**Hand-over after the visit to the hall operator**

They run exhibition and parcel halls, and their own crew maintains and pays for everything in them. They want an automatic fire-fighting water cannon that hangs under the ceiling, finds a fire, turns its jet onto it and lets the control room watch. With two similar operators waiting, we expect 1,500 a year.

**Water.** 5 L/s with 0.6 MPa at the inlet, proof test at 1.6 MPa, and a throw of 25 m. It hangs from a flat-faced EN 1092 DN25 PN16 flange: 115 mm across, four M12 screws on an 85 mm circle, 14 mm holes.

**Aim.** It must cover the floor all round, from straight down to 25° above level. It must find a fire of half a square metre at 25 m and be on it within 40 s of the alarm, wherever the head was left. If power fails while water runs, the aim must stay.

**Supply.** Their control box works the valve and gives each head 24 V DC and 30 W. Heads share one RS-485 line, and a dead head must not block it.

**Room.** No more than 750 mm below the flange face, with a body no wider than 300 mm. One fitter lifts it into place, so 10 kg at most without their flange.

**Surroundings.** Indoors, frost-free and dusty, with drips from cold pipes.

**Upkeep.** No greasing. From a lift, the crew wants to reach boards and motors without breaking the water connection. A seal that starts to leak must not ruin bearings or drives.

**Money.** Works cost €650 a head, without the control box. We are a turning and milling shop for fire fittings, and there is about €70,000 for all tooling.

The designer's answer:

**What the water does to the head**

At 5 L/s a 14.7 mm orifice gives 0.005 / 0.0001697 = 29.5 m/s. The recoil is 5 kg/s × 29.5 = 147 N, and I design for 175 N. The other loads are 1.6 MPa at test and the weight of the barrel on the tilt drive.

**Design decisions**

1. **The jet line crosses both axes.** The simple layout runs the pipe straight down and puts the tilt joint beside it. The tilt joint's flange face stands 70 mm from the jet, so the jet would then miss the pan axis by at least that much, and 175 N × 0.07 m = 12 N m would turn the head. Instead, an S-shaped bend swings out to 102 mm and comes back, so recoil puts no torque on either gear. The tilt axis lies 380 mm below the flange and the tip cap's face 274 mm farther out.

2. **Two equal swivels carry water and load.** A hose would have to twist through more than a turn, and would stiffen and pull on the aim under pressure. Each swivel is a ground 304 spigot in two sealed 61908 bearings, 17 mm apart.
   - Recoil acts 183 mm below the pan pair: 175 × 183 / 17 + 87 = 2.0 kN on a bearing that bears 9.8 kN at rest.
   - Pressure on the 36 mm nose pushes the joint apart with 0.6 kN in service and 1.6 kN at test. The sleeve's lip takes it.
   - One design for both joints doubles the batch, which helps the cost.

3. **A leak leaves before it reaches a bearing.** A 2.65 mm nitrile ring seals on the spigot's nose. Behind it, the seal bush has 4 mm slots that lead to a groove in the sleeve. A dowel lets each sleeve go on one way only: the pan joint drains down the bend's pipe, away from the tilt drive, and the tilt joint drains straight down.

4. **Most of the pressure is kept for the jet.** The jet itself takes ½ × 1000 × 29.5² = 4.35 bar. The waterway is 28 mm in the head (8 m/s) and 24 mm in the barrel (11 m/s). With estimated losses the flange needs 5.9 bar, so there is little to spare. Six vanes calm the flow, and a honeycomb at the tip keeps insects out.

5. **Pan: a pinion walks round a fixed wheel.** Water fills the axis, so the motor stands beside it. A 22-tooth pinion on an 88-tooth brass wheel gives 4:1.
   - *Torque:* 2 N m × 4 × 0.9 = 7 N m rated, 10 peak. The axis is vertical, so mainly seal drag and inertia resist.
   - *Shaft:* 271 N at the current limit acts 10.5 mm from the gearbox and bends the 8 mm shaft with 57 MPa.
   - *Range:* a fixed stop would cost part of the turn. A floating stop ring, pushed by a pin in the wheel, gives 182° each way.

6. **Tilt: a worm gearmotor holds the barrel.** A planetary motor would need a brake, with its cost and current. The barrel asks about 3 N m by estimate, so 2 N m straight from the gearbox fails. The same 4:1 pair gives 7 N m. The shaft sees 271 × 13.5 / 50 = 73 MPa.

7. **One plate fixes the tilt gears' centres.** The motor bracket rides on the elbow's trunnion and also holds the gearbox, so the tooth force closes within it. A Z-shaped tilt bracket only keeps it from turning. On the pan side, wide screw holes let the fitter set the backlash with the wheel in place.

8. **Slits find the flame.** A UV tube that looks out through the shell's floor raises the alarm. The head pans until a photodiode behind a 2 mm lengthwise slit peaks, then tilts until a second one peaks behind two crosswise 0.5 mm slits, about 15 mm apart. Dowels keep the sensor head square to the axes. The camera sits beside it.

9. **A slack cable loop replaces a slip ring.** Pan stops just past one full turn, so one 8 mm cable lies loosely round the neck. It carries separate 24 V rails for drives and electronics, RS-485 and video. A second loop serves the barrel. Five plugs of different widths cannot be swapped, and split glands pass leads with their plugs on. The bus driver stays off until the controller sends.

10. **The cover drops off from below.** With the barrel straight down, four screws free the shell, and a notch in its floor passes the camera. Only the fitter's hands would then keep its 0.9 kg from falling into the hall, so a coiled lanyard ties its back wall to the chassis. To hang clear below the barrel the shell needs 474 mm of cord down to the tip and 73 mm for its rim, 547 mm in all; 18 turns of 1 mm nylon cord hold 18 × π × 14 = 792 mm. The coil draws itself up at the back, away from barrel and gears. Whether cord and wall bear a drop is to be tested. The 40 mm slot clears the 34 mm barrel by 3 mm a side, and the 35 mm sensor head, which enters it when raised, by 2.5 mm. The shell's tool has no slides, and its side and back holes are drilled afterwards, which saves tooling money.

**Making**

- *Flange, neck, elbow, barrel, nozzle, its tip, and the rain and tip caps:* turned from 6061, and most of them then milled. This is our own trade and needs no dies. Brass would weigh about three times as much.
- *Swivel sleeves and seal bushes:* turned and milled 6061, hard anodised.
- *Spigots:* turned 304, with a broached key socket. Bearing seats and nose are ground.
- *Inlet bend:* A356, gravity die cast round a sand core, because no drill follows its bore. Both flanges are milled.
- *Wheels and pinions:* brass and C45 steel, hobbed.
- *Chassis and board bracket:* 5052 sheet, laser cut and bent. Drive plates, drive brackets, stop ring and nut plates are zinc-plated steel, with fitted holes drilled or reamed in jigs.
- *Shell, lid and board cover:* moulded in flame-retardant ABS. The vanes are moulded in acetal.
- *Sensor housing and camera holder:* milled 6061. The housing's cover, its sponge gasket and the stainless slit mask are laser cut.
- *Bought:* gearmotors, bearings, switches, camera, UV module, honeycomb, lanyard, seals, connectors and screws.

**Assembly**

1. Fit dowels, rings and seal bushes to the bend.
2. Press the bearings onto the spigots and slide on the sleeves.
3. Build chassis, stop ring and neck onto the pan swivel, and screw it to the bend.
4. Fit the pan motor, then its wheel. Set the backlash.
5. Fit the tilt swivel with bracket, elbow and wheel, then the motor bracket. Set the switches.
6. Fit main board and UV module, plug in and tie the leads.
7. Slide lid and rain cap over the neck, then screw on and lock the flange.
8. Fit barrel and nozzle, and test at 1.6 MPa.
9. Fit sensor head, tip and honeycomb, and check the aim on a fire.
10. Loop the lanyard into the shell, hook it to the chassis and raise the shell last. It can also go on before step 8, since the barrel's root flange passes the slot.

**Check against the brief**

- *5 L/s at 0.6 MPa:* to be tested. The 5.9 bar leaves out the honeycomb, which stands in the free jet and so costs throw instead, about 11 N of the jet's 147 N.
- *1.6 MPa:* to be tested on every head.
- *25 m throw, and finding the fire at 25 m:* to be tested. The search pauses about 0.2 s on each signal to tell flame from a sunlit edge.
- *Coverage:* met, 364° of pan, and tilt from straight down to 30° above level. At the upper stop the camera holder passes the shell by only 2 to 3 mm. A tolerance sum over shell, brackets and barrel must still show that neither this gap nor the slot's can close.
- *40 s:* to be tested. At full speed the longest search, from mid-pan with the barrel fully up, takes 8 s to lower the barrel, since the lengthwise slit sees only above the jet line, then 6.7 + 13.5 s in pan and 8 s in tilt, 36 s in all. The pauses on each signal come on top.
- *Aim without power:* in tilt the worm locks itself, and the barrel's weight puts at most about 3 / 4 = 0.75 N m on a gearbox rated for 2 N m; whether it creeps while the jet shakes it is to be tested. In pan, gearhead and seal drag must hold it; to be tested. An axis that creeps needs a brake.
- *Flange:* met, flat, 115 mm across, with four M12 threads on an 85 mm circle for screws through the 14 mm holes of theirs.
- *30 W:* met. Both motors at their 0.56 A limit would take 27 + 7 = 34 W, so the controller moves them in turn: 27 / 2 + 7 = 21 W.
- *Shared line:* to be tested with a head held in reset.
- *Watching:* the camera's video leaves through the supply connector; the picture in the control room is to be tested.
- *750 mm drop:* met, 654 mm. *300 mm width:* met, 263 mm over the screw heads.
- *10 kg:* about 7 kg by estimate; to be weighed.
- *Surroundings:* to be tested. A board cover and a rain cap serve dust and drips. The shell is open at its slot, so this head is for indoors only.
- *Upkeep:* sealed bearings need no grease; whether the open gears last without it is to be tested. Board and tilt motor are reached with the shell off, and the infrared board by taking off the sensor head's cover with its five screws. For the pan motor the lid must also slide up the neck and the pinion come off, which is tight beside the wheel; to be tried. Missed if the board or tilt motor fails with the barrel raised: the worm holds it there, and the shell comes off only after sensor head and barrel, which opens a water joint. Before release the worm needs a hand drive that is worked from outside the shell, and the gearmotor may cost more. From fully up to straight down the motor makes 120 / 360 × 4 × 500 = 667 turns, so the drive must suit a cordless screwdriver. Still to be worked out are a motor shaft that can be reached past the encoder, and the way to it through the shell. The model still lacks this hand drive.
- *Leaking seal:* drained as in 3; to be tested.
- *€650 and €70,000:* not costed; works cost at 1,500 a year and the price of all tools must be worked out before release. Bar-turned parts, equal swivels, brushed motors, the cable loop and the shell tool without slides serve them.

design.py (build123d, millimetres) builds the pieces and their assembly, and ends with product, the parts list, where each made piece names the folder of its shop programs. Its other words: bodies: what moves as one, the first standing still; joins: how the copies of a body hold; joints: a tree, each at 0 in the pose drawn; stops: copies that meet at the end of a range; couples: gears, screws, belts and cables; followers: pushed along until they touch; cables: drawn only; order: each copy with the way it comes from, and how far; show: about six seconds of the product at work; stands: false if it is held, hung or bolted down; mounted: what a wall, door or bench holds; pushed: stays until it is moved on; bends: pressed aside as the other moves; carries: the load of its use; yearly: how many are made in a year; spec: the ratings, loads, sizes and flows of such a product; drives: what moves each axis; tools: tool points with their payload. Part 1 of 3:

FILE: design.py
"""Automatic tracking fire-fighting water cannon, 5 L/s at 0.6 MPa: a pan and tilt head that hangs from its supply pipe."""

import math
from functools import cache

from build123d import *


# ---- Axes. Heights run from the flange face; distances along the jet from the tilt axis
TILT_Z, DIP = -380, 30  # the tilt axis; the barrel's angle below level as drawn
PAN_RANGE, PAN_OVER = 182, 1  # each way to the limit switch, and on to the stop
TILT_LOW, TILT_HIGH, TILT_OVER = -90, 30, 1.5
TILT_MID, TILT_HALF = (TILT_HIGH + TILT_LOW) / 2, (TILT_HIGH - TILT_LOW) / 2
PLAY = 0.05  # off the diameter of every pilot
PITCH = {2: 0.4, 2.5: 0.45, 3: 0.5, 4: 0.7, 5: 0.8, 6: 1, 8: 1.25, 12: 1.75}
FINE, RELIEF, RELIEF_W = 1.5, 2.3, 3  # pitch of the pipe threads; their relief off the diameter, and its width
CLEAR = {2: 2.3, 2.5: 2.9, 3: 3.4, 4: 4.5, 5: 5.5}
CLINCH_HOLE = {3: 4.2, 4: 5.4, 5: 6.4}
DOWEL_D, DOWEL_L, DOWEL_IN, DOWEL_PRESS, DOWEL_SLIP = 3, 10, 6, 2.97, 3.03  # its length, how far it is pressed in, and the holes on either side
DOWEL_ROOM = DOWEL_L - DOWEL_IN + 0.5  # the depth for its free end
PLATE, THIN, PLATE_R, THIN_R = 3.04, 1.52, 4, 2  # sheet gauges and their inside bend radii

# ---- Inlet: EN 1092 DN25 PN16 with a flat face, tapped for M12
FLANGE_D, FLANGE_T, FLANGE_PCD, FLANGE_BOLT, COLLAR_D, COLLAR_Z = 115, 12, 85, 12, 66, -35  # four screws, as the standard has them
KNURL = (24, 0.4)  # on the flange screws' heads: grooves, depth
SUPPLY_T, SUPPLY_BORE, RISER_D, RISER_H = 16, 34.5, 42.4, 88
GASKET_BORE, GASKET_T, BOLT_HOLE = 34, 2, 14  # EN 1514-1 DN25, full face as a flat flange takes it; the screws press it with 10 MPa
WATER_D, NECK_D, NECK_THREAD, NECK_SEAT_Z, NECK_TOP = 28, 43, 38, -16, -0.5
LOCK_SCREW, LOCK_Z, LOCK_ANGLES = 8, -23, (90, 210, 330)
NECK_AF, NECK_FLAT = 40, (-88, -41)
CAP_D, CAP_H, CAP_GAP, CAP_GROOVE = 78, 8, 0.5, (46.2, 3.6, 6.2)

# ---- Swivel, the same at both joints, measured from the sleeve's mouth
# Recoil (175 N on an arm of 183) puts 2 kN on a pan bearing; the water thrusts with 0.6 kN, and 1.6 kN at 16 bar. Each bears 9.8 kN at rest.
PAN_MOUTH_Z, TILT_MOUTH_X = -180, 33
BEARING_BORE, BEARING_D, BEARING_W, BEARING_LANDS = 40, 62, 12, (46, 57)  # 61908; where its inner ring ends and its outer ring begins
LIP_T, LIP_BORE, SHOULDER_D, SHOULDER_W, END_PLAY = 3, 41, 45.5, 5, 0.1  # the sleeve's lip takes the thrust; the spigot's shoulder lies between the bearings
BEARINGS = (-LIP_T - BEARING_W, -LIP_T - 2 * BEARING_W - SHOULDER_W)
JOURNAL_D, SPIGOT_D, SPIGOT_END, SPIGOT_ROOT = BEARING_BORE + 0.01, 39.7, -44.4, 10
KEY_AF, KEY_DEPTH, KEY_ROOM = 27.1, 12, 31.6  # the spigot's socket for a 27 mm hexagon key (ISO 2936), and the diameter that clears its corners; 45 N m presses its flanks with 60 MPa
STUB_FLARE = (32, 3)  # across, deep: in the elbow this mouth is the inner corner of the water's turn
STUB_THREAD, STUB_L, STUB_BORE, STUB_DEPTH = 36, 11, 37, 13.5  # the spigot's threaded end, and its socket in neck and elbow
SEAL_D, SEAL_GROOVE = 36, (40.6, -40.6, -37)  # the spigot's nose; the ring's groove in the seal bush: diameter, from, to
BUSH_D, BUSH_T, BUSH_RIM, WEEP_W, WEEP_DEPTH = 65, 2.5, 60, 4, 4.5  # what passes the seal drains off short of the bearings
WEEP_TURNS = (180, 0)  # each sleeve on its flange: the pan swivel drains to the right, down the bend's pipe and away from the tilt drive; the tilt swivel drains straight down
WEEP_DOWEL, WEEP_DOWEL_HOLE = (36, 12), 3.4  # a dowel in the flange lets the sleeve go on that way only
MOUTH_D, MOUTH_PILOT, PILOT_D, FOOT_PILOT, FOOT_SEAT = 48, 6, 46, 6, 8
SLEEVE_L, FOOT_D, FOOT_AF, SLEEVE_PCD, SLEEVE_SCREW, SLEEVE_THREAD = 37, 88, 70, 76, 5, 11

# ---- Inlet bend and outlet elbow
PIPE_D, BEND_X, SWEEP_R, SWEEP_ANGLE, TURN_R = 36, 102, 35, 50, 22
PAD_T, PAD_CONE, PAD_BLEND, WEB_D = 11, 5, 3, 20  # a flange of the bend, the rise of its back and its blend; the strut behind the lower one
SPOT_D, SPOT_AT, SPOT_T, SPOT_W = 40, 52, 10.5, 6  # the screws' seats on that back: across, how far out, what is left of the flange, how deep
BEND_TOP_Z, BEND_SIDE_X = PAN_MOUTH_Z - SLEEVE_L, TILT_MOUTH_X + SLEEVE_L
HUB_R, HUB_HALF, HUB_BLEND, BLOCK_HALF, BLOCK_END, HUB_FLOOR = 30, 23, 9, 21, 38, 13
ROOT_D, ROOT_L, ROOT_SEAT, ROOT_SCREW, ROOT_THREAD, ROOT_DOWEL = 28, 8, 9.6, 4, 9, 17.5  # the barrel's pilot, screws and dowel
ROOT_SCREWS = [(x, y) for x in (-14.5, 14.5) for y in (-16, 16)]
TRUNNION_D, TRUNNION_END, LINER_D, LINER_L, LINER_FLANGE = 12, 45, 14, 4, (20, 1)  # the elbow's far end, and its bush in the motor bracket
TRUNNION_PLAY = 0.09  # lets the bush stand 1 degree askew

# ---- Gears, drives and stops
MODULE, WHEEL_TEETH, PINION_TEETH, BACKLASH, WHEEL_T = 1, 88, 22, 0.08, 8
CENTRES, RATIO = MODULE * (WHEEL_TEETH + PINION_TEETH) / 2, WHEEL_TEETH / PINION_TEETH
WHEEL_PCD, WHEEL_SCREW, WHEEL_ANGLE, WHEEL_THREAD = 52, 4, 45 + TILT_MID, 9
SEAT_D, SEAT_T = 60, 6.5  # the wheel's seat on the neck
PAN_WHEEL_Z = PAN_MOUTH_Z + SPIGOT_ROOT + SEAT_T
# The teeth lie next to the gearbox. Their force, 195 N at rated torque and 270 N at the current limit, bends the pan shaft with 57 MPa at most, and the tilt shaft with 73.
PINION_T, PINION_HUB, PINION_L, PINION_SCREW = 10, 16, 17, 4
PINION_UPS, SHAFT_LS = (5.5, 8.5), (22, 25)  # pan, tilt: from the gearbox to the pinion, and to the shaft's end
PINION_SCREW_Z = (PINION_T + PINION_L) / 2
SHAFT_D, SHAFT_FLAT, BOSS_H = 8, 3, 2
GEARHEAD_D, GEARHEAD_PCD, GEARHEAD_BOSS, GEARHEAD_L, PAN_MOTOR_L = 36, 28, 22, 48, 90  # 36GP face
WORM_HOLES, WORM_BOSS, WORM_CAN, TILT_MOTOR_L = [(x, y) for x in (-30, 10) for y in (-14, 14)], 16, (4, -16), 110  # 4058GW face
PIN_D, PIN_HOLE, PIN_R, TILT_PIN_L = 5, 4.97, 33.5, 26
RING_D, RING_BORE, TAB_W, TAB_R, POST_R, POST_SCREW, STOP_D, STOP_L = 56, 40.1, 8, 55, 43, 5, 8, 7
GLIDE_T = 0.5  # the ring lies on PTFE: it drags with 0.7 N mm, and a switch lever pushes it back with 3
RING_TURN = PAN_RANGE - 180 + math.degrees(math.asin((TAB_W + PIN_D) / 2 / PIN_R))
SWITCH_T, SWITCH_HOLES, LEVER_TIP = 6.4, 9.5, (9, 12.5)  # SS-01GL pattern
SWITCH_TRIP, SWITCH_SLOT = 8.8, 2.4  # a switch trips with its lever this far over its holes, +-0.8; slots set it to the end of the range, and the stop comes 1 mm later
NUT_PLATE = (14.5, 5, 1.5)  # behind each pair of slots: long, wide, corners

# ---- Sheet metal
CHASSIS_W, CHASSIS_D, CHASSIS_R, WING_X, WING_W, WING_DROP, WING_R = 232, 180, 12, 125.9, 122, 25, 5
LID_POSTS = [(x, y) for x in (-96, 96) for y in (-78, 78)]
CABLE_AT, GLAND_AT, LEAD_HOLE_AT, GROMMET_HOLE = (29, 43), (36, 48), (66, -27), 20  # holes, glands and grommets pass a cable's plug
CABLE_D, LEAD_D, BARREL_LEAD_D, CAMERA_LEAD_D = 8, 4, 6, 1.6
MOUNT_OUTLINE, MOUNT_R = [(-38, 38.5), (16, 38.5), (37, 78), (-31, 78)], 6  # pan motor plate
MOUNT_SCREWS, MOUNT_HOLE, MOUNT_SPACER = [(-28, 46.5), (-23, 70), (24, 70)], 6.4, (10, 7)  # they lie outside the wheel, and their wide holes set the backlash
ARM_HALF, ARM_FRONT, WEB_Y, LAP_END_Y, BRACKET_R = 40, -35, 48, 77, (8, 3)  # tilt bracket
# The motor bracket and its screws clear the wheel by 3.9; half a degree and 0.15 on both bends of the tilt bracket take 1.8 of that.
MOTOR_X = -HUB_HALF - WHEEL_T / 2 - PINION_UPS[1] - PINION_T / 2  # the motor bracket's outer face
MOTOR_PLATE = [(-54, -44), (LAP_END_Y, -44), (LAP_END_Y, ARM_HALF), (42, 78), (-20, 78), (-54, 56)]
LAP_SCREWS, LAP_HOLE = [(67, -25), (67, 25)], 5.5  # wide, so that the trunnion alone places the motor bracket
CARRIER_W, CARRIER_Y, CARRIER_LIP, CARRIER_Z, CARRIER_SCREWS = 162, -46, -70, -286, [(-62, -60), (62, -60)]
CARRIER_GAP, CARRIER_R = (88, 7), 4  # between its two lugs, and how far down; its corners

# ---- Ties for the leads in the head. Each goes through two holes; a place is (its middle on the sheet, the turn of the line through the holes)
TIE_W, TIE_T, TIE_HOLE, NARROW, WIDE = 2.5, 1, 4, 8, 11.5  # the strap; the holes, and their distance for thin leads and for a loom
SWITCH_LEAD_D, UV_LEAD_D = 2, 3
FRONT_RUN_Y, ARM_RUN_Z, MOTOR_RUN_Z, MOTOR_RISE_Y = -80, 57.5, 24, -42  # where the leads lie on the chassis, the tilt bracket and the motor bracket
ARM_TAB = (60, 69)  # on the tilt bracket, wide and high: it stands between the leads and the gears
CHASSIS_TIES = [((x, FRONT_RUN_Y), 90) for x in (-28, 50)]
WEB_TIES, ARM_TIES = [((8, 26), 0)], [((y, ARM_RUN_Z), 90) for y in (-12, 22)]
MOTOR_TIES = [((28, MOTOR_RUN_Z), 90), ((MOTOR_RISE_Y, 46), 0)]
APRON_TIES = [((13, -309.5), 90), ((46, -293), 0)]

# ---- Boards and plugs
BOARD_T, BOARD_W, BOARD_H, BOARD_Z, STANDOFF_L = 1.6, 128, 100, -246, 8
BOARD_HOLES = [(-58, 44), (58, 44), (-58, -26), (0, -26), (58, -26)]
SOCKETS = {"supply": (54.3, 6), "pan": (33, 8), "tilt": (-42, 9), "head": (10.5, 7), "uv": (-5.7, 3)}  # place and ways: no two are alike
PLUGS = {3: "Small", 6: "Large", 7: "Head", 8: "Pan", 9: "Tilt"}
XH_PITCH, XH_MOUTH, XH_PLUG, XH_AXIS = 2.5, 9.2, 13, 3  # JST XH, side entry: from the pin row to mouth and plug end; over the board
BOX_W, BOX_H, BOX_D, BOX_Z, BOX_WALL, BOX_R, BOX_DRAFT, BOX_NOTCH = 138, 94, 26, -236, 2, 4, 1.5, 9.2
CLIP_REACH, CLIP_Z, LUG_W, LUG_EDGE = 10.5, -313, 20, 6  # the barrel lead's clip stands under its plug, on a lug of the board bracket
CLIP_AT = (SOCKETS["head"][0] + CLIP_REACH, CLIP_Z)
SUPPLY_REACH, SUPPLY_CLIP_AT, APRON_Z = 11.5, (75, -293), -300  # the supply cable's clip stands beside its plug, on the bracket's apron
EAR_X, EAR_W, EAR_T = 75, 12, 2.5
UV_AT, UV_WINDOW_D, UV_Z = (4, 60), 22, -20  # its dome stands 10 under the floor, to see all round
UV_SCREWS = [(UV_AT[0] + x, UV_Z) for x in (-6, 6)]

# ---- Shell and lid
WALL, DRAFT = 3, 0.75
SHELL_W, SHELL_D, BOW, CORNER_R = 260, 246, 8, 14  # the back is like the front
SEAM_Z, BAND_Z, BAND_STEP, FLOOR_Z, CHIN_R = -165, -183, 0.4, -462, 72
PILASTER, PILASTER_UNDER = [(60, 138), (96, 102)], [(80, 50)]  # its corner facet from above; half width and slope at the floor
CHEEK = [(92, 102), (108.5, 62), (122, 61), (136, 47)]  # the recess behind it, and the side wing
CHEEK_Z, CHEEK_UNDER = -436, [(104, 50), (72, 38)]  # its underside: half width and slope to the sides, then to front and back
SHOULDER_Z, SHOULDER_UNDER = -240, [(105, 54), (47, 22)]  # the same under the band
GUSSET_TIP, GUSSET_TOP, EDGE_R = (105, 58.5, -320), [(94, 88, -208), (123, 58, -208)], 3.5
SLOT_W, SLOT_FLARE, SLOT_BEVEL, SLOT_LIP, SLOT_TOP_Z, SLOT_END_Y = 40, 1.6, 8.5, 6.5, -222, 4
SHELL_SCREW_Y, SHELL_SCREW_Z, SHELL_HOLE = 52, -198, 5
HATCH_W, HATCH_X = 34, 36  # a notch in the floor lets the shell slide off over the camera, with the barrel straight down
CORD_D, COIL_D, COIL_L, COIL_Y = 1, 15, 53, 105  # the shell's lanyard, drawn out a little to stay taut: 18 turns hold 792 of cord, and the shell needs 547 to hang clear of the barrel
LANYARD_Y, LANYARD_Z = 84, -238  # its hole in the chassis, and the middle of its two holes in the shell's back
LID_GAP, LID_RIM_Z, LID_EDGE_Z, LID_TOP_Z, LID_EDGE_R = 0.4, -174, -148, -137, 4.5
LID_CROWN = [(0.83, -144), (0.66, -140), (0.5, LID_TOP_Z)]  # sections of the crown: scale, height
LID_HOLE, LID_COLLAR, POST_D, INSERT_D, INSERT_L = 48, (54, 2), 9, 5, 8

# ---- Barrel and nozzle
BARREL_D, BARREL_BORE, BARREL_ROOT, BARREL_END = 34, 24, BLOCK_END - ROOT_L, 162
ROOT_FLANGE_D, ROOT_FLANGE_W, ROOT_FLANGE_T = 56, 40, 8  # square, and narrow enough to pass the slot
VANE_BORE, VANE_AT, VANE_L, VANES, VANE_T, VANE_TIP_R = 26, 97, 29.6, 6, (0.9, 1.8), 4.5
NOZZLE_NOSE, NOZZLE_THREAD, NOZZLE_THREAD_AT, SHANK_AT, NOZZLE_D, NOZZLE_END = 28, 30, 139, 156, 24, 266
# At 5 L/s the jet takes 4.3 bar, throat and cone 0.55, the elbow 0.65, and pipe and vanes 0.35 net: 5.9 bar at the flange.
NOZZLE_AT, NOZZLE_ENTRY, ORIFICE, CONE_L, NOZZLE_GROOVE = VANE_AT + VANE_L + 0.4, 23, 14.7, 49, (25.5, 130, 132.2)
NOZZLE_RECESS = (17, 3)  # across, deep: the jet leaves at a sharp edge that no knock reaches
NOZZLE_AF, NOZZLE_FLAT = 21, (174, 186)
TIP_THREAD, TIP_NECK, TIP_AF, TIP_WAIST, TIP_ROOM = 22, 30, 27, (26, 255.5, 258.5), (29, 262)
TIP_D, TIP_HEAD_AT, TIP_BEAD, REACH = 37, 258, (39, 1.5), 274
TIP_CAP_THREAD, TIP_CAP_END, TIP_LIP = 34, 265.5, (31, 1)  # the cap's lip holds the screen
SCREEN_D, SCREEN_T, SCREEN_BAND, CELL_AF, CELL_WEB = 32.3, 4, 0.6, 2.5, 0.08
SCREEN_AT = REACH - TIP_LIP[1] - SCREEN_T

# ---- Sensor head; points in its side view are (along the jet, over it)
HEAD_W, HEAD_REAR, HEAD_FRONT, HEAD_LOW, HEAD_ROUND, STEP_H, HEAD_BLEND = 35, BARREL_END, 249, -17, 10, 43, 3.5
HEAD_DOWEL = 16  # over the jet: it stands in a notch of the barrel, and keeps the slits square to the axes
NOSE_R, RIB_R, RIB_W, SLIT_W, SAW_D, SAW_AT = 27, 40, 9.5, 2, 63, 49.5
NOSE_S, HEAD_TOP = HEAD_FRONT - RIB_R, STEP_H + NOSE_R
POCKET_REAR, POCKET_FRONT, POCKET_LOW, POCKET_ROOF, POCKET_R, POCKET_X, POCKET_CORNER = 171, 243, 17, 38, 20, 10, 5
COVER_LOW, COVER_T, SEAL_T, SEAL_SET = 9, 2.28, 1.5, 1  # the cover's lower edge and gauge; its foam gasket, free and squeezed
COVER_X, COVER_RIM, REBATE_R = -HEAD_W / 2 + COVER_T, 1.5, 3.2  # the cover seats on a rim round the gasket
COVER_SCREWS = [(166.5, 13.5), (205.5, 13.5), (244.5, 13.5), (166.5, 65.5), (225.5, 59.5)]
COVER_SCREW, COVER_SINK, COVER_THREAD = 2.5, 5.6, 6  # sunk, to pass the slot
WINDOW_H, WINDOW_D, WINDOW_BORE, WINDOW_DEPTH = 29, 8, 6, 1.5
MASK_T, MASK_R, MASK_W, MASK_X, MASK_LEGS, MASK_FOOT, MASK_SLIT = 0.3, 0.5, 12, -4, (226.5, 242), (229, 237.5), (5, 0.5)
MASK_SCREW = (sum(MASK_LEGS) / 2, WINDOW_H)
GLAND_H, GLAND_THREAD = 52, 20
EYE_HOLES, SPACER_L, SPACER_THREAD = [(188.5, 22.5), (202, 56.5)], 6, 4.5  # infrared board
EYE_OUTLINE = [(184, 18.5), (225, 18.5), (225, 50), (214, 61.5), (184, 61.5)]
EYE_SOCKETS = {"head": (184 + XH_MOUTH, GLAND_H, 6), "camera": (201, 33, 3)}
CAMERA_D, CAMERA_X, CAMERA_H, CAMERA_REAR, CAMERA_FRONT = 20, 31, 40, 184, 244
HOLDER_R, HOLDER_REAR, HOLDER_FRONT, HOLDER_BEVEL, HOLDER_ROOM = 13.5, 175, 221, 5, (14, 176.5)
HOLDER_SCREWS, HOLDER_THREAD, CAMERA_SCREWS, LEAD_HOLE = [(190, 50), (212, 30)], 5.5, (187, 216), (182, 39, 10)  # the lead hole passes the camera's plug
TIE_S, TIE_Z, CONNECTOR_D, CONNECTOR_ANGLE, CONNECTOR_Z = 107, -38.5, 18, 38, (-76, -36)

UP, DOWN = (Align.CENTER, Align.CENTER, Align.MIN), (Align.CENTER, Align.CENTER, Align.MAX)
sin, cos, tan = (lambda a, f=f: f(math.radians(a)) for f in (math.sin, math.cos, math.tan))

# ---- Outlines of the turned pieces, as (diameter, place along the axis)
FLANGE_OUT = [(COLLAR_D - 5, COLLAR_Z), (COLLAR_D, COLLAR_Z + 2.5), (COLLAR_D, -FLANGE_T), (FLANGE_D - 2, -FLANGE_T), (FLANGE_D, 1 - FLANGE_T), (FLANGE_D, -0.5), (FLANGE_D - 1, 0)]
FLANGE_IN = [(NECK_D + 2, COLLAR_Z), (NECK_D, COLLAR_Z + 1), (NECK_D, NECK_SEAT_Z), (NECK_THREAD + 2, NECK_SEAT_Z), (NECK_THREAD + 1, NECK_SEAT_Z + 0.5),
             (NECK_THREAD + 1, NECK_SEAT_Z + RELIEF_W), (NECK_THREAD, NECK_SEAT_Z + RELIEF_W), (NECK_THREAD, 0)]


def stub_socket(face):
    """Takes the spigot's stub: a bore for its ring, then the thread. Gives the outline and the thread's relief."""
    floor = face + STUB_DEPTH
    return [(STUB_BORE + 1, face), (STUB_BORE, face + 0.5), (STUB_BORE, face + RELIEF_W), (STUB_THREAD, face + RELIEF_W), (STUB_THREAD, floor), (WATER_D, floor)], (STUB_THREAD + 0.3, floor - RELIEF_W, floor)


SPIGOT_TOP, NECK_END, SHOULDER = SPIGOT_ROOT + STUB_L, PAN_WHEEL_Z - SEAT_T, (BEARINGS[0] - SHOULDER_W, BEARINGS[0])
SPIGOT_OUT = [(SEAL_D - 1.4, SPIGOT_END), (SEAL_D, SPIGOT_END + 2), (SEAL_D, BEARINGS[1] - 1), (JOURNAL_D - 1, BEARINGS[1] - 1), (JOURNAL_D, BEARINGS[1] - 0.3), (JOURNAL_D, SHOULDER[0]),
              (SHOULDER_D, SHOULDER[0]), (SHOULDER_D, SHOULDER[1]), (JOURNAL_D, SHOULDER[1]), (JOURNAL_D, 1 - LIP_T), (SPIGOT_D, 2 - LIP_T), (SPIGOT_D, SPIGOT_ROOT),
              (STUB_THREAD, SPIGOT_ROOT), (STUB_THREAD, SPIGOT_TOP - 1), (STUB_THREAD - 2, SPIGOT_TOP)]
SPIGOT_IN = [(KEY_ROOM, SPIGOT_END), (WATER_D, SPIGOT_END + (KEY_ROOM - WATER_D) / 2), (WATER_D, SPIGOT_TOP - STUB_FLARE[1]), (STUB_FLARE[0], SPIGOT_TOP)]
KEY_RELIEF = (KEY_ROOM, SPIGOT_END + KEY_DEPTH, SPIGOT_END + KEY_DEPTH + RELIEF_W)  # the broach runs out here
SPIGOT_RELIEFS = [(BEARING_BORE - 0.6, SHOULDER[0] - 2, SHOULDER[0]), (BEARING_BORE - 0.6, SHOULDER[1], SHOULDER[1] + 2), (SEAL_D - 0.6, BEARINGS[1] - 3, BEARINGS[1] - 1)]  # for the grinding wheel
STUB_RELIEF = (STUB_THREAD - RELIEF, SPIGOT_ROOT, SPIGOT_ROOT + RELIEF_W)
(NECK_SOCKET, NECK_SOCKET_RELIEF), (ELBOW_SOCKET, ELBOW_SOCKET_RELIEF) = stub_socket(NECK_END), stub_socket(-HUB_HALF)
NECK_OUT = [(SEAT_D - 1, NECK_END), (SEAT_D, NECK_END + 0.5), (SEAT_D, PAN_WHEEL_Z - 0.5), (SEAT_D - 1, PAN_WHEEL_Z), (NECK_D - PLAY, PAN_WHEEL_Z),
            (NECK_D - PLAY, NECK_SEAT_Z - 0.5), (NECK_D - PLAY - 1, NECK_SEAT_Z), (NECK_THREAD, NECK_SEAT_Z), (NECK_THREAD, NECK_TOP - 1), (NECK_THREAD - 2, NECK_TOP)]
NECK_IN = [*NECK_SOCKET, (WATER_D, NECK_TOP - 0.5), (WATER_D + 1, NECK_TOP)]
NECK_RELIEF = (NECK_THREAD - RELIEF, NECK_SEAT_Z, NECK_SEAT_Z + RELIEF_W)
CAP_OUT = [(CAP_D - 1, 0), (CAP_D, 0.5), (CAP_D, 3), (NECK_D + 7, CAP_H)]
CAP_IN = [(CAP_D - 12, 0), (CAP_D - 12, 2), (NECK_D + 1.2, 2), (NECK_D + 0.4, 2.4), (NECK_D + 0.4, CAP_H)]
BUSH_END, BUSH_FACE, BUSH_TOP = -SLEEVE_L - FOOT_PILOT, BUSH_T - SLEEVE_L, BEARINGS[1] - END_PLAY
BUSH_OUT = [(PILOT_D - PLAY - 1, BUSH_END), (PILOT_D - PLAY, BUSH_END + 0.5), (PILOT_D - PLAY, PLAY - SLEEVE_L), (BUSH_D - PLAY, PLAY - SLEEVE_L), (BUSH_D - PLAY, BUSH_FACE), (BUSH_RIM, BUSH_FACE), (BUSH_RIM, BUSH_TOP)]
BUSH_IN = [(SEAL_D + 0.2, BUSH_END), (SEAL_D + 0.2, BUSH_FACE - 1), (SEAL_D + 1.4, BUSH_FACE), (BEARING_LANDS[1], BUSH_FACE), (BEARING_LANDS[1], BUSH_TOP)]
SLEEVE_OUT = [(FOOT_D - 1, -SLEEVE_L), (FOOT_D, 0.5 - SLEEVE_L), (FOOT_D, -0.5), (FOOT_D - 1, 0), (MOUTH_D - PLAY, 0), (MOUTH_D - PLAY, MOUTH_PILOT - 0.5), (MOUTH_D - PLAY - 1, MOUTH_PILOT)]
SLEEVE_IN = [(BUSH_D + 1, -SLEEVE_L), (BUSH_D, 0.5 - SLEEVE_L), (BUSH_D, BUSH_FACE), (BEARING_D + 1, BUSH_FACE), (BEARING_D, BUSH_FACE + 0.8), (BEARING_D, -LIP_T),
             (BEARING_LANDS[1], -LIP_T), (BEARING_LANDS[1], 0.8 - LIP_T), (LIP_BORE, 0.8 - LIP_T), (LIP_BORE, MOUTH_PILOT)]
ELBOW_PILOT = [(NECK_D - PLAY, HUB_HALF), (NECK_D - PLAY, HUB_HALF + WHEEL_T - 1.5), (NECK_D - PLAY - 1, HUB_HALF + WHEEL_T - 1),
               (TRUNNION_D - TRUNNION_PLAY, HUB_HALF + WHEEL_T - 1), (TRUNNION_D - TRUNNION_PLAY, TRUNNION_END - 1), (TRUNNION_D - TRUNNION_PLAY - 1, TRUNNION_END)]
WHEEL_IN = [(NECK_D + 1, 0), (NECK_D, 0.5), (NECK_D, WHEEL_T - 0.5), (NECK_D + 1, WHEEL_T)]
ROOT_FACE = BLOCK_END + ROOT_FLANGE_T
BARREL_OUT = [(ROOT_D - PLAY - 0.6, BARREL_ROOT), (ROOT_D - PLAY, BARREL_ROOT + 0.5), (ROOT_D - PLAY, BLOCK_END), (ROOT_FLANGE_D, BLOCK_END), (ROOT_FLANGE_D, ROOT_FACE),
              (BARREL_D, ROOT_FACE), (BARREL_D, BARREL_END - 0.3), (BARREL_D - 0.6, BARREL_END)]
BARREL_IN = [(BARREL_BORE, BARREL_ROOT), (BARREL_BORE, VANE_AT), (VANE_BORE, VANE_AT), (VANE_BORE, NOZZLE_AT), (NOZZLE_NOSE, NOZZLE_AT), (NOZZLE_NOSE, NOZZLE_THREAD_AT - RELIEF_W - 1.5),
             (NOZZLE_THREAD - FINE, NOZZLE_THREAD_AT - RELIEF_W), (NOZZLE_THREAD, NOZZLE_THREAD_AT - RELIEF_W), (NOZZLE_THREAD, BARREL_END)]
BARREL_RELIEF = (NOZZLE_THREAD + 0.3, NOZZLE_THREAD_AT - RELIEF_W, NOZZLE_THREAD_AT)
NOZZLE_OUT = [(NOZZLE_NOSE - 0.7, NOZZLE_AT), (NOZZLE_NOSE - 0.1, NOZZLE_AT + 0.5), (NOZZLE_NOSE - 0.1, NOZZLE_THREAD_AT + 0.5), (NOZZLE_THREAD, NOZZLE_THREAD_AT + 1.5), (NOZZLE_THREAD, SHANK_AT),
              (NOZZLE_D - PLAY, SHANK_AT), (NOZZLE_D - PLAY, HEAD_FRONT - 1.5), (NOZZLE_D - PLAY - 1, HEAD_FRONT - 0.5), (TIP_THREAD, HEAD_FRONT - 0.5), (TIP_THREAD, NOZZLE_END - 1), (TIP_THREAD - 2, NOZZLE_END)]
NOZZLE_IN = [(NOZZLE_ENTRY, NOZZLE_AT), (ORIFICE, NOZZLE_AT + CONE_L), (ORIFICE, NOZZLE_END - NOZZLE_RECESS[1]), (NOZZLE_RECESS[0], NOZZLE_END - NOZZLE_RECESS[1]), (NOZZLE_RECESS[0], NOZZLE_END)]
NOZZLE_RELIEF = (TIP_THREAD - RELIEF, HEAD_FRONT - 0.5, HEAD_FRONT - 0.5 + RELIEF_W)
TIP_OUT = [(TIP_NECK - 1, HEAD_FRONT), (TIP_NECK, HEAD_FRONT + 0.5), (TIP_NECK, TIP_WAIST[2]), (TIP_CAP_THREAD, TIP_WAIST[2]), (TIP_CAP_THREAD, TIP_CAP_END - 1.5),
           (TIP_CAP_THREAD - 2, TIP_CAP_END - 0.5), (TIP_CAP_THREAD - 2, SCREEN_AT)]
TIP_IN = [(TIP_THREAD, HEAD_FRONT), (TIP_THREAD, TIP_ROOM[1]), TIP_ROOM, (TIP_ROOM[0], SCREEN_AT)]
TIP_CAP_OUT = [(TIP_D - 0.8, TIP_HEAD_AT), (TIP_D, TIP_HEAD_AT + 0.4), (TIP_D, REACH - TIP_BEAD[1] - 1), (TIP_BEAD[0], REACH - TIP_BEAD[1]), (TIP_BEAD[0], REACH - 0.4), (TIP_BEAD[0] - 0.8, REACH)]
TIP_CAP_IN = [(TIP_CAP_THREAD, TIP_HEAD_AT), (TIP_CAP_THREAD, TIP_CAP_END), (TIP_CAP_THREAD - FINE, TIP_CAP_END), (TIP_CAP_THREAD - FINE, REACH - TIP_LIP[1]),
              (TIP_LIP[0], REACH - TIP_LIP[1]), (TIP_LIP[0], REACH - 0.5), (TIP_LIP[0] + 2, REACH)]
TIP_CAP_RELIEF = (TIP_CAP_THREAD + 0.3, TIP_CAP_END, TIP_CAP_END + RELIEF_W)

# ---- Frames
HANG = -TILT_Z + TIP_CAP_OUT[-2][1] * sin(DIP) + TIP_BEAD[0] / 2 * cos(DIP)  # the nozzle's rim is the lowest point
TOP = Location((0, 0, HANG))
PAN = TOP * Pos(0, 0, PAN_MOUTH_Z)  # on the pan sleeve's mouth
PIVOT = TOP * Pos(0, 0, TILT_Z)  # where the axes cross
ALONG_TILT = Rot(0, -90, 0)  # z to the left along the tilt axis, x up
TILT = PIVOT * Pos(TILT_MOUTH_X, 0, 0) * ALONG_TILT  # on the tilt sleeve's mouth
JET = PIVOT * Rot(90 + DIP, 0, 0)  # z along the jet, y over it
FACING_FRONT, FACING_BACK, FACING_RIGHT, FLIPPED = Rot(90, 0, 0), Rot(-90, 0, 0), Rot(0, 90, 0), Rot(180, 0, 0)


def side(x):
    """The sensor head's side view at x, seen from the left."""
    return Plane((x, 0, 0), x_dir=(0, 0, 1), z_dir=(-1, 0, 0))


def looking_down(z):
    return Plane((0, 0, z), x_dir=(1, 0, 0), z_dir=(0, 0, -1))


def bolt_circle(pcd, start=45, count=4):
    return [(pcd / 2 * cos(start + 360 * k / count), pcd / 2 * sin(start + 360 * k / count)) for k in range(count)]


GEARHEAD_HOLES = bolt_circle(GEARHEAD_PCD)
BOTH_WAYS = ((1, Location()), (-1, FLIPPED))
PAN_SWITCHES = [Rot(0, 0, way * RING_TURN - 90) * Pos(0, 0, PLATE + SWITCH_T / 2) * flip * Pos(TAB_R - 3 + LEVER_TIP[0], TAB_W / 2 + SWITCH_TRIP, 0) * Rot(0, 0, 180) for way, flip in BOTH_WAYS]
TILT_SWITCHES = [ALONG_TILT * Rot(0, 0, 180 + way * TILT_HALF) * Pos(0, 0, SWITCH_T / 2 - MOTOR_X) * flip * Pos(PIN_R - 2 + LEVER_TIP[0], PIN_D / 2 + SWITCH_TRIP, 0) * Rot(0, 0, 180) for way, flip in BOTH_WAYS]
SWITCH_SCREWS = [(-SWITCH_HOLES / 2, 0), (SWITCH_HOLES / 2, 0)]
STOP_POSTS = [tuple((Rot(0, 0, way * (RING_TURN + PAN_OVER) - 90) * Pos(POST_R, way * (TAB_W + STOP_D) / 2, 0)).position)[:2] for way in (1, -1)]
MOTOR_HOLES = [(-x, CENTRES - y) for x, y in WORM_HOLES]
PIN_SLOT_W = PIN_D + 1
PIN_SLOT_HALF = TILT_HALF + TILT_OVER - math.degrees((PIN_SLOT_W - PIN_D) / 2 / PIN_R)


# ---- Features
def polygon(points, plane=Plane.XY, inset=0, radius=0):
    with BuildSketch(plane) as sketch:
        Polygon(*points, align=None)
        if inset:
            offset(amount=-inset, kind=Kind.INTERSECTION)
        if radius:
            fillet(sketch.vertices(), radius)
    return sketch.sketch


def turned(outside, inside=None):
    """The section of a round piece, to be revolved about z."""
    inside = inside or [(0, outside[0][1]), (0, outside[-1][1])]
    return polygon([(d / 2, z) for d, z in outside + inside[::-1]], Plane.XZ)


def groove(d, start, end, depth=8):
    """A turned groove down to diameter d; a negative depth lies in a bore."""
    outer, inner = max(d, d + depth), min(d, d + depth)
    revolve(turned([(outer, start), (outer, end)], [(inner, start), (inner, end)]), Axis.Z, mode=Mode.SUBTRACT)


def hole(d, depth):
    Cylinder(d / 2, depth, align=DOWN, mode=Mode.SUBTRACT)


def drilled_depth(size, depth):
    return depth + 2 * PITCH[size]


def tapped(size, depth):
    """A blind thread with its drilled run-out."""
    hole(size, depth)
    hole(size - PITCH[size], drilled_depth(size, depth))


def dowel_hole(d, depth):
    """A blind reamed hole with its drilled run-out."""
    hole(d, depth)
    hole(DOWEL_D - 0.2, depth + 0.6)


def switch_slots(switches, axes):
    """The slots for these switches, along their levers' travel; axes picks the plate's two coordinates."""
    with BuildSketch() as sketch:
        for place in switches:
            for x, _ in SWITCH_SCREWS:
                SlotCenterPoint(*[tuple((place * Pos(x, y, 0)).position)[axes] for y in (0, SWITCH_SLOT / 2)], CLEAR[2])
    return sketch.sketch


def tie_holes(ties, span):
    return [(x + way * span / 2 * cos(turn), y + way * span / 2 * sin(turn)) for (x, y), turn in ties for way in (-1, 1)]


def flats(across, start, end, turn=0):
    """Two spanner flats, facing y unless turned."""
    with Locations(Rot(0, 0, turn)), Locations(*[(0, way * (across / 2 + 10), start) for way in (-1, 1)]):
        Box(FOOT_D, 20, end - start, align=UP, mode=Mode.SUBTRACT)


def gear(teeth):
    """Involute spur teeth, 20 degrees, with one tooth on +x."""
    pitch = MODULE * teeth / 2
    base, root, tip = pitch * cos(20), pitch - 1.25 * MODULE, pitch + MODULE
    involute = lambda r: math.degrees(math.tan(a := math.acos(min(base / r, 1))) - a)
    half = lambda r: math.degrees((math.pi * MODULE / 2 - BACKLASH) / 2 / pitch) + involute(pitch) - involute(r)
    foot = max(base, root)
    with BuildSketch() as sketch:
        with BuildLine():
            for k in range(teeth):
                at = lambda r, way, step=0: (r * cos(a := (k + step) * 360 / teeth + way * half(r)), r * sin(a))
                for way in (-1, 1):
                    ThreePointArc(at(foot, way), at((foot + tip) / 2, way), at(tip, way))
                    if foot > root:
                        Line(at(root, way), at(foot, way))
                ThreePointArc(at(tip, -1), at(tip, 0), at(tip, 1))
                Line(at(root, 1), at(root, -1, 1))
        make_face()
    return sketch.sketch


def bent(path, plane, thickness, radius):
    """The section of a bent sheet, which lies to the left of the path."""
    turns_left = [(Vector(b) - Vector(a)).cross(Vector(c) - Vector(b)).Z > 0 for a, b, c in zip(path, path[1:], path[2:])]
    with BuildSketch(plane) as sketch:
        with BuildLine():
            FilletPolyline(*path, radius=[radius + thickness * left for left in turns_left])
            offset(amount=thickness, side=Side.LEFT)
        make_face()
    return sketch.sketch


def round_corners(part, axis, radius, which):
    fillet([e for e in part.edges().filter_by(axis) if which(e.center())], radius)


def sharp_edges(part, inside=False):
    """All outside corners of a part, or all its inside ones."""
    faces, found = [(f, set(f.edges())) for f in part.faces()], ShapeList()
    for edge in part.edges():
        a, *b = [f.normal_at(edge @ 0.5) for f, rim in faces if edge in rim]
        if b and a.get_angle(b[0]) > 5 and part.is_inside(edge @ 0.5 + (a - b[0]).normalized() * 0.3) == inside:
            found.append(edge)
    return found


# ---- Inlet
@cache
def make_inlet_flange():
    with BuildPart() as part:
        revolve(turned(FLANGE_OUT, FLANGE_IN), Axis.Z)
        with Locations(*bolt_circle(FLANGE_PCD, 0)):
            hole(FLANGE_BOLT, FLANGE_T)
        with Locations(*[Rot(0, 0, a) * Pos(COLLAR_D / 2, 0, LOCK_Z) * FACING_RIGHT for a in LOCK_ANGLES]):
            hole(LOCK_SCREW, COLLAR_D / 4)
    return part.part


@cache
def make_neck():
    with BuildPart() as part:
        revolve(turned(NECK_OUT, NECK_IN), Axis.Z)
        groove(*NECK_RELIEF)
        groove(*NECK_SOCKET_RELIEF, depth=-8)
        flats(NECK_AF, *NECK_FLAT)
        with Locations((0, 0, PAN_WHEEL_Z)), Locations(*bolt_circle(WHEEL_PCD, WHEEL_ANGLE)):
            hole(WHEEL_SCREW, SEAT_T)
    return part.part


@cache
def make_rain_cap():
    with BuildPart() as part:
        revolve(turned(CAP_OUT, CAP_IN), Axis.Z)
        groove(*CAP_GROOVE, depth=-8)
    return part.part


# ---- Waterway
@cache
def make_spigot():
    """Carries both bearings, and runs in the pressure ring with its ground nose. A key in its bore screws it in, so the cone that opens the ring is unbroken."""
    with BuildPart() as part:
        revolve(turned(SPIGOT_OUT, SPIGOT_IN), Axis.Z)
        for cut in (*SPIGOT_RELIEFS, STUB_RELIEF):
            groove(*cut)
        groove(*KEY_RELIEF, depth=-8)
        with BuildSketch(Plane.XY.offset(SPIGOT_END)):
            RegularPolygon(KEY_AF / 2, 6, major_radius=False)
        extrude(amount=KEY_DEPTH, mode=Mode.SUBTRACT)
    return part.part


@cache
def make_seal_bush():
    """Holds the pressure ring, centres the sleeve on the bend, and backs the second bearing with a slotted rim."""
    with BuildPart() as part:
        revolve(turned(BUSH_OUT, BUSH_IN), Axis.Z)
        groove(*SEAL_GROOVE, depth=-8)
        with Locations((0, 0, BUSH_FACE + 0.2)), PolarLocations(BUSH_RIM / 2, 4):
            Box(2 * WEEP_W, WEEP_W, BUSH_T, align=UP, mode=Mode.SUBTRACT)
    return part.part


@cache
def make_swivel_sleeve():
    with BuildPart() as part:
        revolve(turned(SLEEVE_OUT, SLEEVE_IN), Axis.Z)
        flats(FOOT_AF, -SLEEVE_L, 0)
        with Locations((-FOOT_D / 2, 0, -SLEEVE_L)):  # the weep groove
            Box(FOOT_D / 2, WEEP_W, WEEP_DEPTH, align=UP, mode=Mode.SUBTRACT)
        with Locations(Pos(*WEEP_DOWEL, -SLEEVE_L) * FLIPPED):
            hole(WEEP_DOWEL_HOLE, DOWEL_ROOM)
        with Locations(Location(), Pos(0, 0, -SLEEVE_L) * FLIPPED), Locations(*bolt_circle(SLEEVE_PCD)):
            tapped(SLEEVE_SCREW, SLEEVE_THREAD)
    return part.part


BEND_PADS = [Pos(0, 0, BEND_TOP_Z), Pos(BEND_SIDE_X, 0, TILT_Z) * ALONG_TILT]
BEND_DOWELS = [Rot(0, 0, turn) * Pos(*WEEP_DOWEL, 0) for turn in WEEP_TURNS]  # one on each flange


def waterway(d, past=0):
    """The S-shaped pipe from the pan flange to the tilt flange; past lengthens both ends."""
    lead = PAD_T + PAD_CONE + SWEEP_R * tan(SWEEP_ANGLE / 2)
    corners = [(0, BEND_TOP_Z + past), (0, BEND_TOP_Z - lead), (BEND_X, BEND_TOP_Z - lead - BEND_X / tan(SWEEP_ANGLE)), (BEND_X, TILT_Z), (BEND_SIDE_X - past, TILT_Z)]
    with BuildPart() as pipe:
        with BuildLine(Plane.XZ) as path:
            FilletPolyline(*corners, radius=(SWEEP_R, SWEEP_R, TURN_R))
        with BuildSketch(Plane.XY.offset(BEND_TOP_Z + past)):
            Circle(d / 2)
        sweep(path=path.wire())
    return pipe.part


@cache
def bend_body():
    """The inlet bend as a solid: pipe, both flanges and the strut."""
    with BuildPart() as pad:
        revolve(turned([(WATER_D, -PAD_T - PAD_CONE), (FOOT_D, -PAD_T), (FOOT_D, 0)]), Axis.Z)
        flats(FOOT_AF, -PAD_T - PAD_CONE, 0)
    with BuildPart() as body:
        add(waterway(PIPE_D, -2))
        with Locations(*BEND_PADS):
            add(pad.part)
        fillet(body.edges().filter_by(lambda e: e.is_closed and PAD_T < BEND_TOP_Z - e.center().Z < PAD_T + PAD_CONE - 0.1), PAD_BLEND)
        with Locations((BEND_SIDE_X + PAD_T + 1, 0, TILT_Z)):
            Cylinder(WEB_D / 2, FOOT_AF / 2, align=UP)
        with Locations((BEND_SIDE_X + PAD_T + 1, 0, TILT_Z + FOOT_AF / 2)):
            Sphere(WEB_D / 2 - 0.5)
    return body.part


@cache
def make_inlet_bend():
    with BuildPart() as part:
        add(bend_body())
        add(waterway(WATER_D, 1), mode=Mode.SUBTRACT)
        with Locations(*BEND_PADS):
            hole(PILOT_D, FOOT_SEAT)
            Cone(PILOT_D / 2, PILOT_D / 2 + 0.5, 0.5, align=DOWN, mode=Mode.SUBTRACT)
            with Locations(*bolt_circle(SLEEVE_PCD)):
                hole(CLEAR[SLEEVE_SCREW], PAD_T + PAD_CONE)
            with Locations((0, 0, -SPOT_T)), Locations(*bolt_circle(2 * SPOT_AT)):
                hole(SPOT_D, SPOT_W)
        with Locations(*[pad * place for pad, place in zip(BEND_PADS, BEND_DOWELS)]):
            dowel_hole(DOWEL_PRESS, DOWEL_IN)
    return part.part


def hub_outline(z=0):
    with BuildSketch(Plane.XY.offset(z)) as sketch:
        Circle(HUB_R)
        Rectangle(2 * BLOCK_HALF, BLOCK_END, align=(Align.CENTER, Align.MAX))
        fillet([v for v in sketch.vertices() if -HUB_R < v.Y < -1], HUB_BLEND)
        fillet(sketch.vertices().group_by(Axis.Y)[0], 1)
    return sketch.sketch


@cache
def make_outlet_elbow():
    """About the tilt axis, z toward the wheel and the trunnion; the barrel leaves along -y."""
    with BuildPart() as part:
        extrude(hub_outline(-HUB_HALF), 2 * HUB_HALF)
        revolve(turned(ELBOW_PILOT), Axis.Z)
        revolve(turned([*ELBOW_SOCKET, (WATER_D, HUB_FLOOR)]), Axis.Z, mode=Mode.SUBTRACT)
        groove(*ELBOW_SOCKET_RELIEF, depth=-8)
        with Locations(Plane((0, -BLOCK_END, 0), x_dir=(0, 0, -1), z_dir=(0, -1, 0))):
            hole(ROOT_D, ROOT_SEAT)
            Cone(ROOT_D / 2, ROOT_D / 2 + 0.5, 0.5, align=DOWN, mode=Mode.SUBTRACT)
            hole(BARREL_BORE, BLOCK_END)
            with Locations(*ROOT_SCREWS):
                tapped(ROOT_SCREW, ROOT_THREAD)
            with Locations((0, ROOT_DOWEL)):
                dowel_hole(DOWEL_PRESS, DOWEL_IN)
        with Locations((0, 0, HUB_HALF)), Locations(*bolt_circle(WHEEL_PCD)):
            tapped(WHEEL_SCREW, WHEEL_THREAD)
    return part.part


@cache
def make_barrel():
    """A dowel clocks its flange on the elbow, and the notch in its end clocks the sensor head."""
    with BuildPart() as part:
        revolve(turned(BARREL_OUT, BARREL_IN), Axis.Z)
        groove(*BARREL_RELIEF, depth=-8)
        flats(2 * BLOCK_HALF, BLOCK_END, ROOT_FACE)
        flats(ROOT_FLANGE_W, BLOCK_END, ROOT_FACE, turn=90)
        with Locations((0, 0, ROOT_FACE)), Locations(*ROOT_SCREWS):
            hole(CLEAR[ROOT_SCREW], ROOT_FLANGE_T)
        with Locations(Pos(0, ROOT_DOWEL, BLOCK_END) * FLIPPED):
            dowel_hole(DOWEL_SLIP, DOWEL_ROOM)
        with Locations((0, HEAD_DOWEL, BARREL_END)):
            Box(DOWEL_SLIP, 2 * DOWEL_D, DOWEL_ROOM, align=DOWN, mode=Mode.SUBTRACT)
    return part.part


@cache
def make_flow_straightener():
    """Six vanes in a ring, all thin upstream. Shoulder and nozzle shut it in; a tight band keeps it from rattling."""
    with BuildPart() as part:
        revolve(turned([(VANE_BORE - 0.9, 0), (VANE_BORE + 0.08, VANE_L - 2.5), (VANE_BORE + 0.08, VANE_L)], [(NOZZLE_ENTRY + 0.5, 0), (NOZZLE_ENTRY - 0.5, VANE_L)]), Axis.Z)
        for k in range(VANES):
            ends = [(Plane.XY.offset(z).rotated((0, 0, k * 360 / VANES)), t / 2) for z, t in zip((0, VANE_L), VANE_T)]
            loft([polygon([(VANE_TIP_R - t, -t), (BARREL_BORE / 2 + 0.2, -t), (BARREL_BORE / 2 + 0.2, t), (VANE_TIP_R - t, t)], plane) for plane, t in ends], ruled=True)
        fillet(sharp_edges(part.part, inside=True), 0.5)
    return part.part


@cache
def make_nozzle():
    """Screwed home on its nose, inside the barrel; the sensor head slides over its shank."""
    with BuildPart() as part:
        revolve(turned(NOZZLE_OUT, NOZZLE_IN), Axis.Z)
        groove(*NOZZLE_GROOVE)
        groove(*NOZZLE_RELIEF)
        flats(NOZZLE_AF, *NOZZLE_FLAT)
    return part.part

@cache
def make_nozzle_tip():
    """Clamps the sensor head against the barrel's end, and carries the screen."""
    with BuildPart() as part:
        revolve(turned(TIP_OUT, TIP_IN), Axis.Z)
        groove(*TIP_WAIST)
        flats(TIP_AF, HEAD_FRONT, TIP_WAIST[1])
    return part.part


@cache
def make_tip_cap():
    """Screws onto the tip, and clamps the screen's band behind its lip."""
    with BuildPart() as part:
        revolve(turned(TIP_CAP_OUT, TIP_CAP_IN), Axis.Z)
        groove(*TIP_CAP_RELIEF, depth=-8)
    return part.part


# ---- Gears and stops
@cache
def make_gear_wheel():
    with BuildPart() as part:
        extrude(gear(WHEEL_TEETH), WHEEL_T)
        revolve(turned(WHEEL_IN), Axis.Z, mode=Mode.SUBTRACT)
        with Locations((0, 0, WHEEL_T)):
            with Locations(*bolt_circle(WHEEL_PCD, WHEEL_ANGLE)):
                hole(CLEAR[WHEEL_SCREW], WHEEL_T)
            with Locations((0, PIN_R)):
                hole(PIN_HOLE, WHEEL_T)  # the stop pin is pressed in
    return part.part


def pinion_bore():
    """The flat carries the torque; the set screw only takes up its play."""
    with BuildSketch() as sketch:
        Circle(SHAFT_D / 2)
        with Locations((SHAFT_FLAT + 0.02, 0)):
            Rectangle(SHAFT_D, SHAFT_D, align=(Align.MIN, Align.CENTER), mode=Mode.SUBTRACT)
    return sketch.sketch


@cache
def make_pinion():
    with BuildPart() as part:
        extrude(gear(PINION_TEETH), PINION_T)
        revolve(turned([(PINION_HUB, PINION_T), (PINION_HUB, PINION_L - 0.5), (PINION_HUB - 1, PINION_L)]), Axis.Z)
        extrude(pinion_bore(), PINION_L, mode=Mode.SUBTRACT)
        Cone(SHAFT_D / 2 + 0.3, SHAFT_D / 2 - 1.2, 1.5, align=UP, mode=Mode.SUBTRACT)
        with Locations(Pos(PINION_HUB / 2, 0, PINION_SCREW_Z) * FACING_RIGHT):
            hole(PINION_SCREW, PINION_HUB / 2)
    return part.part


@cache
def make_stop_ring():
    """Floats on the neck: the pin in the pan wheel pushes its tab to a switch, so that the head makes more than a full turn."""
    with BuildPart() as part:
        with BuildSketch() as sketch:
            Circle(RING_D / 2)
            Rectangle(TAB_W, TAB_R, align=(Align.CENTER, Align.MAX))
            fillet([v for v in sketch.vertices() if v.Y < -1], 1.5)
            Circle(RING_BORE / 2, mode=Mode.SUBTRACT)
        extrude(amount=PLATE)
    return part.part


# ---- Sheet metal
MOUTH_HOLES = [(MOUTH_D + 0.2, [(0, 0)]), (CLEAR[SLEEVE_SCREW], bolt_circle(SLEEVE_PCD))]
CHASSIS_HOLES = [*MOUTH_HOLES, (CLINCH_HOLE[POST_SCREW], STOP_POSTS + MOUNT_SCREWS), (GEARHEAD_D + 3, [(0, CENTRES)]), (CLEAR[4], LID_POSTS + CARRIER_SCREWS),
                 (GLAND_THREAD + 0.4, [GLAND_AT]), (GROMMET_HOLE, [LEAD_HOLE_AT]), (TIE_HOLE, [*tie_holes(CHASSIS_TIES, NARROW), (0, LANYARD_Y)])]


@cache
def make_chassis():
    with BuildPart() as part:
        extrude(bent([(WING_X, -WING_DROP), (WING_X, PLATE), (-WING_X, PLATE), (-WING_X, -WING_DROP)], Plane.XZ, PLATE, PLATE_R), WING_W / 2, both=True)
        round_corners(part, Axis.X, WING_R, lambda c: c.Z < 1 - WING_DROP)
        with BuildSketch():
            RectangleRounded(CHASSIS_W, CHASSIS_D, CHASSIS_R)
        extrude(amount=PLATE)
        extrude(switch_slots(PAN_SWITCHES, slice(0, 2)), PLATE, mode=Mode.SUBTRACT)
        for d, places in CHASSIS_HOLES:
            with Locations((0, 0, PLATE)), Locations(*places):
                hole(d, PLATE)
        with Locations(*[Pos(WING_X, way * SHELL_SCREW_Y, SHELL_SCREW_Z - PAN_MOUTH_Z) * FACING_RIGHT for way in (-1, 1)]):
            hole(CLINCH_HOLE[4], 2 * WING_X)
    return part.part


MOUNT_HOLES = [(GEARHEAD_BOSS + 0.2, [(0, CENTRES)]), (MOUNT_HOLE, MOUNT_SCREWS)]


@cache
def make_pan_motor_plate():
    """Stands on three spacers, and lifts the gearhead to just under the wheel."""
    with BuildPart() as part:
        extrude(polygon(MOUNT_OUTLINE, radius=MOUNT_R), PLATE)
        for d, places in (*MOUNT_HOLES, (CLEAR[3], [(x, CENTRES + y) for x, y in GEARHEAD_HOLES])):
            with Locations((0, 0, PLATE)), Locations(*places):
                hole(d, PLATE)
    return part.part


LAP_X = MOTOR_X + 2 * PLATE
ARM_HOLES = [*MOUTH_HOLES, (TIE_HOLE, tie_holes(ARM_TIES, WIDE))]


def arm_tab(plane=Plane.XY):
    with BuildSketch(plane) as sketch:
        RectangleRounded(*ARM_TAB, BRACKET_R[1], align=(Align.CENTER, Align.MIN))
    return sketch.sketch


@cache
def make_tilt_bracket():
    """Sits on the tilt sleeve's mouth, and reaches round behind the hub. It only keeps the motor bracket from turning, which loads its web edgewise."""
    face, back = Plane.YZ.offset(TILT_MOUTH_X), WEB_Y + PLATE
    with BuildPart() as part:
        extrude(bent([(TILT_MOUTH_X, ARM_FRONT), (TILT_MOUTH_X, back), (LAP_X, back), (LAP_X, LAP_END_Y)], Plane.XY, PLATE, PLATE_R), ARM_HALF, both=True)
        round_corners(part, Axis.X, BRACKET_R[0], lambda c: c.Y < ARM_FRONT + 1)
        round_corners(part, Axis.X, BRACKET_R[1], lambda c: c.Y > LAP_END_Y - 1)
        extrude(arm_tab(face), PLATE, dir=(-1, 0, 0))
        for d, places in ARM_HOLES:
            with Locations(face), Locations(*places):
                hole(d, PLATE)
        with Locations(Plane.YZ.offset(LAP_X)), Locations(*LAP_SCREWS):
            hole(CLINCH_HOLE[4], PLATE)
        for d, places in ((3, UV_SCREWS), (TIE_HOLE, tie_holes(WEB_TIES, NARROW))):
            with Locations(Plane.XZ.offset(-WEB_Y)), Locations(*places):
                hole(d, PLATE)
    return part.part


def pin_slot():
    with BuildSketch() as sketch:
        SlotArc(Edge.make_circle(PIN_R, start_angle=270 - PIN_SLOT_HALF, end_angle=270 + PIN_SLOT_HALF), PIN_SLOT_W)
    return sketch.sketch


MOTOR_SEATS = [(LINER_D, (0, 0)), (WORM_BOSS, (0, CENTRES))]  # reamed together: they fix the gears' centre distance


def motor_bracket_blank():
    with BuildSketch() as sketch:
        add(polygon(MOTOR_PLATE, radius=BRACKET_R[0]))
        add([pin_slot(), switch_slots(TILT_SWITCHES, slice(1, 3))], mode=Mode.SUBTRACT)
        for d, places in ((CLEAR[4], MOTOR_HOLES), (LAP_HOLE, LAP_SCREWS), (TIE_HOLE, tie_holes(MOTOR_TIES, WIDE))):
            with Locations(*places):
                Circle(d / 2, mode=Mode.SUBTRACT)
    return sketch.sketch


@cache
def make_motor_bracket():
    """Rides on the elbow's trunnion, so that the teeth's force closes in this one plate. It carries the tilt motor and both switches, and its arc stops the barrel."""
    with BuildPart() as part:
        extrude(motor_bracket_blank(), PLATE)
        for d, at in MOTOR_SEATS:
            with Locations((*at, PLATE)):
                hole(d, PLATE)
    return part.part


@cache
def make_nut_plate():
    with BuildPart() as part:
        with BuildSketch():
            RectangleRounded(*NUT_PLATE)
        extrude(amount=THIN)
        with Locations((0, 0, THIN)), Locations(*SWITCH_SCREWS):
            hole(2, THIN)
    return part.part


CARRIER_HOLES = [(x, BOARD_Z + y) for x, y in BOARD_HOLES] + [CLIP_AT, SUPPLY_CLIP_AT, (-EAR_X, BOX_Z), (EAR_X, BOX_Z)]


def apron(plane=Plane.XY):
    """Hangs behind the plugs, and carries both clips and two ties."""
    right, low, top = CLIP_AT[0] + LUG_EDGE, CLIP_Z - LUG_EDGE, CARRIER_Z + 2 * CARRIER_R
    with BuildSketch(plane) as sketch:
        Polygon((right - LUG_W, top), (right - LUG_W, low), (right, low), (right, APRON_Z), (CARRIER_W / 2, APRON_Z), (CARRIER_W / 2, top), align=None)
        fillet([v for v in sketch.vertices() if v.Y < CARRIER_Z], CARRIER_R)
    return sketch.sketch


@cache
def make_board_bracket():
    with BuildPart() as part:
        extrude(bent([(CARRIER_Y + THIN, CARRIER_Z), (CARRIER_Y + THIN, PAN_MOUTH_Z), (CARRIER_LIP, PAN_MOUTH_Z)], Plane.YZ, THIN, THIN_R), CARRIER_W / 2, both=True)
        round_corners(part, Axis.Y, CARRIER_R, lambda c: c.Z < CARRIER_Z + 1)
        with Locations((0, CARRIER_Y, PAN_MOUTH_Z)):
            Box(CARRIER_GAP[0], -CARRIER_LIP, CARRIER_GAP[1], align=DOWN, mode=Mode.SUBTRACT)
        round_corners(part, Axis.Z, CARRIER_R, lambda c: c.Y < CARRIER_LIP + 1)
        extrude(apron(Plane.XZ.offset(-CARRIER_Y)), THIN, dir=(0, 1, 0))
        for d, places in ((CLINCH_HOLE[3], CARRIER_HOLES), (TIE_HOLE, tie_holes(APRON_TIES, NARROW))):
            with Locations(Plane.XZ.offset(-CARRIER_Y)), Locations(*places):
                hole(d, THIN)
        with Locations((0, 0, PAN_MOUTH_Z)), Locations(*CARRIER_SCREWS):
            hole(CLINCH_HOLE[4], THIN)
    return part.part


# ---- Boards
@cache
def make_main_board():
    with BuildPart() as part:
        with BuildSketch():
            Rectangle(BOARD_W, BOARD_H)
            with Locations(*BOARD_HOLES):
                Circle(1.6, mode=Mode.SUBTRACT)
        extrude(amount=BOARD_T)
    return part.part


@cache
def make_infrared_board():
    with BuildPart() as part:
        extrude(polygon(EYE_OUTLINE), BOARD_T)
        with Locations((0, 0, BOARD_T)), Locations(*EYE_HOLES):
            hole(3.2, BOARD_T)
    return part.part


@cache
def box_form(inset):
    with BuildPart() as form:
        with BuildSketch():
            RectangleRounded(BOX_W - 2 * inset, BOX_H - 2 * inset, BOX_R + 1 - inset)
        extrude(amount=BOX_D - inset, taper=BOX_DRAFT)
        fillet(form.faces().sort_by(Axis.Z)[-1].edges(), BOX_R - 1 - inset)
    return form.part


def box_notch():
    """The board's lower edge, with its sockets and address switch, stands out here."""
    half = BOARD_W / 2 + 0.5
    with BuildPart() as notch:
        extrude(polygon([(-half - 0.5, 0), (half + 0.5, 0), (half, BOX_NOTCH), (-half, BOX_NOTCH)], Plane.XZ.offset(BOX_H / 2 - 6)), 8, dir=(0, -1, 0))
    return notch.part
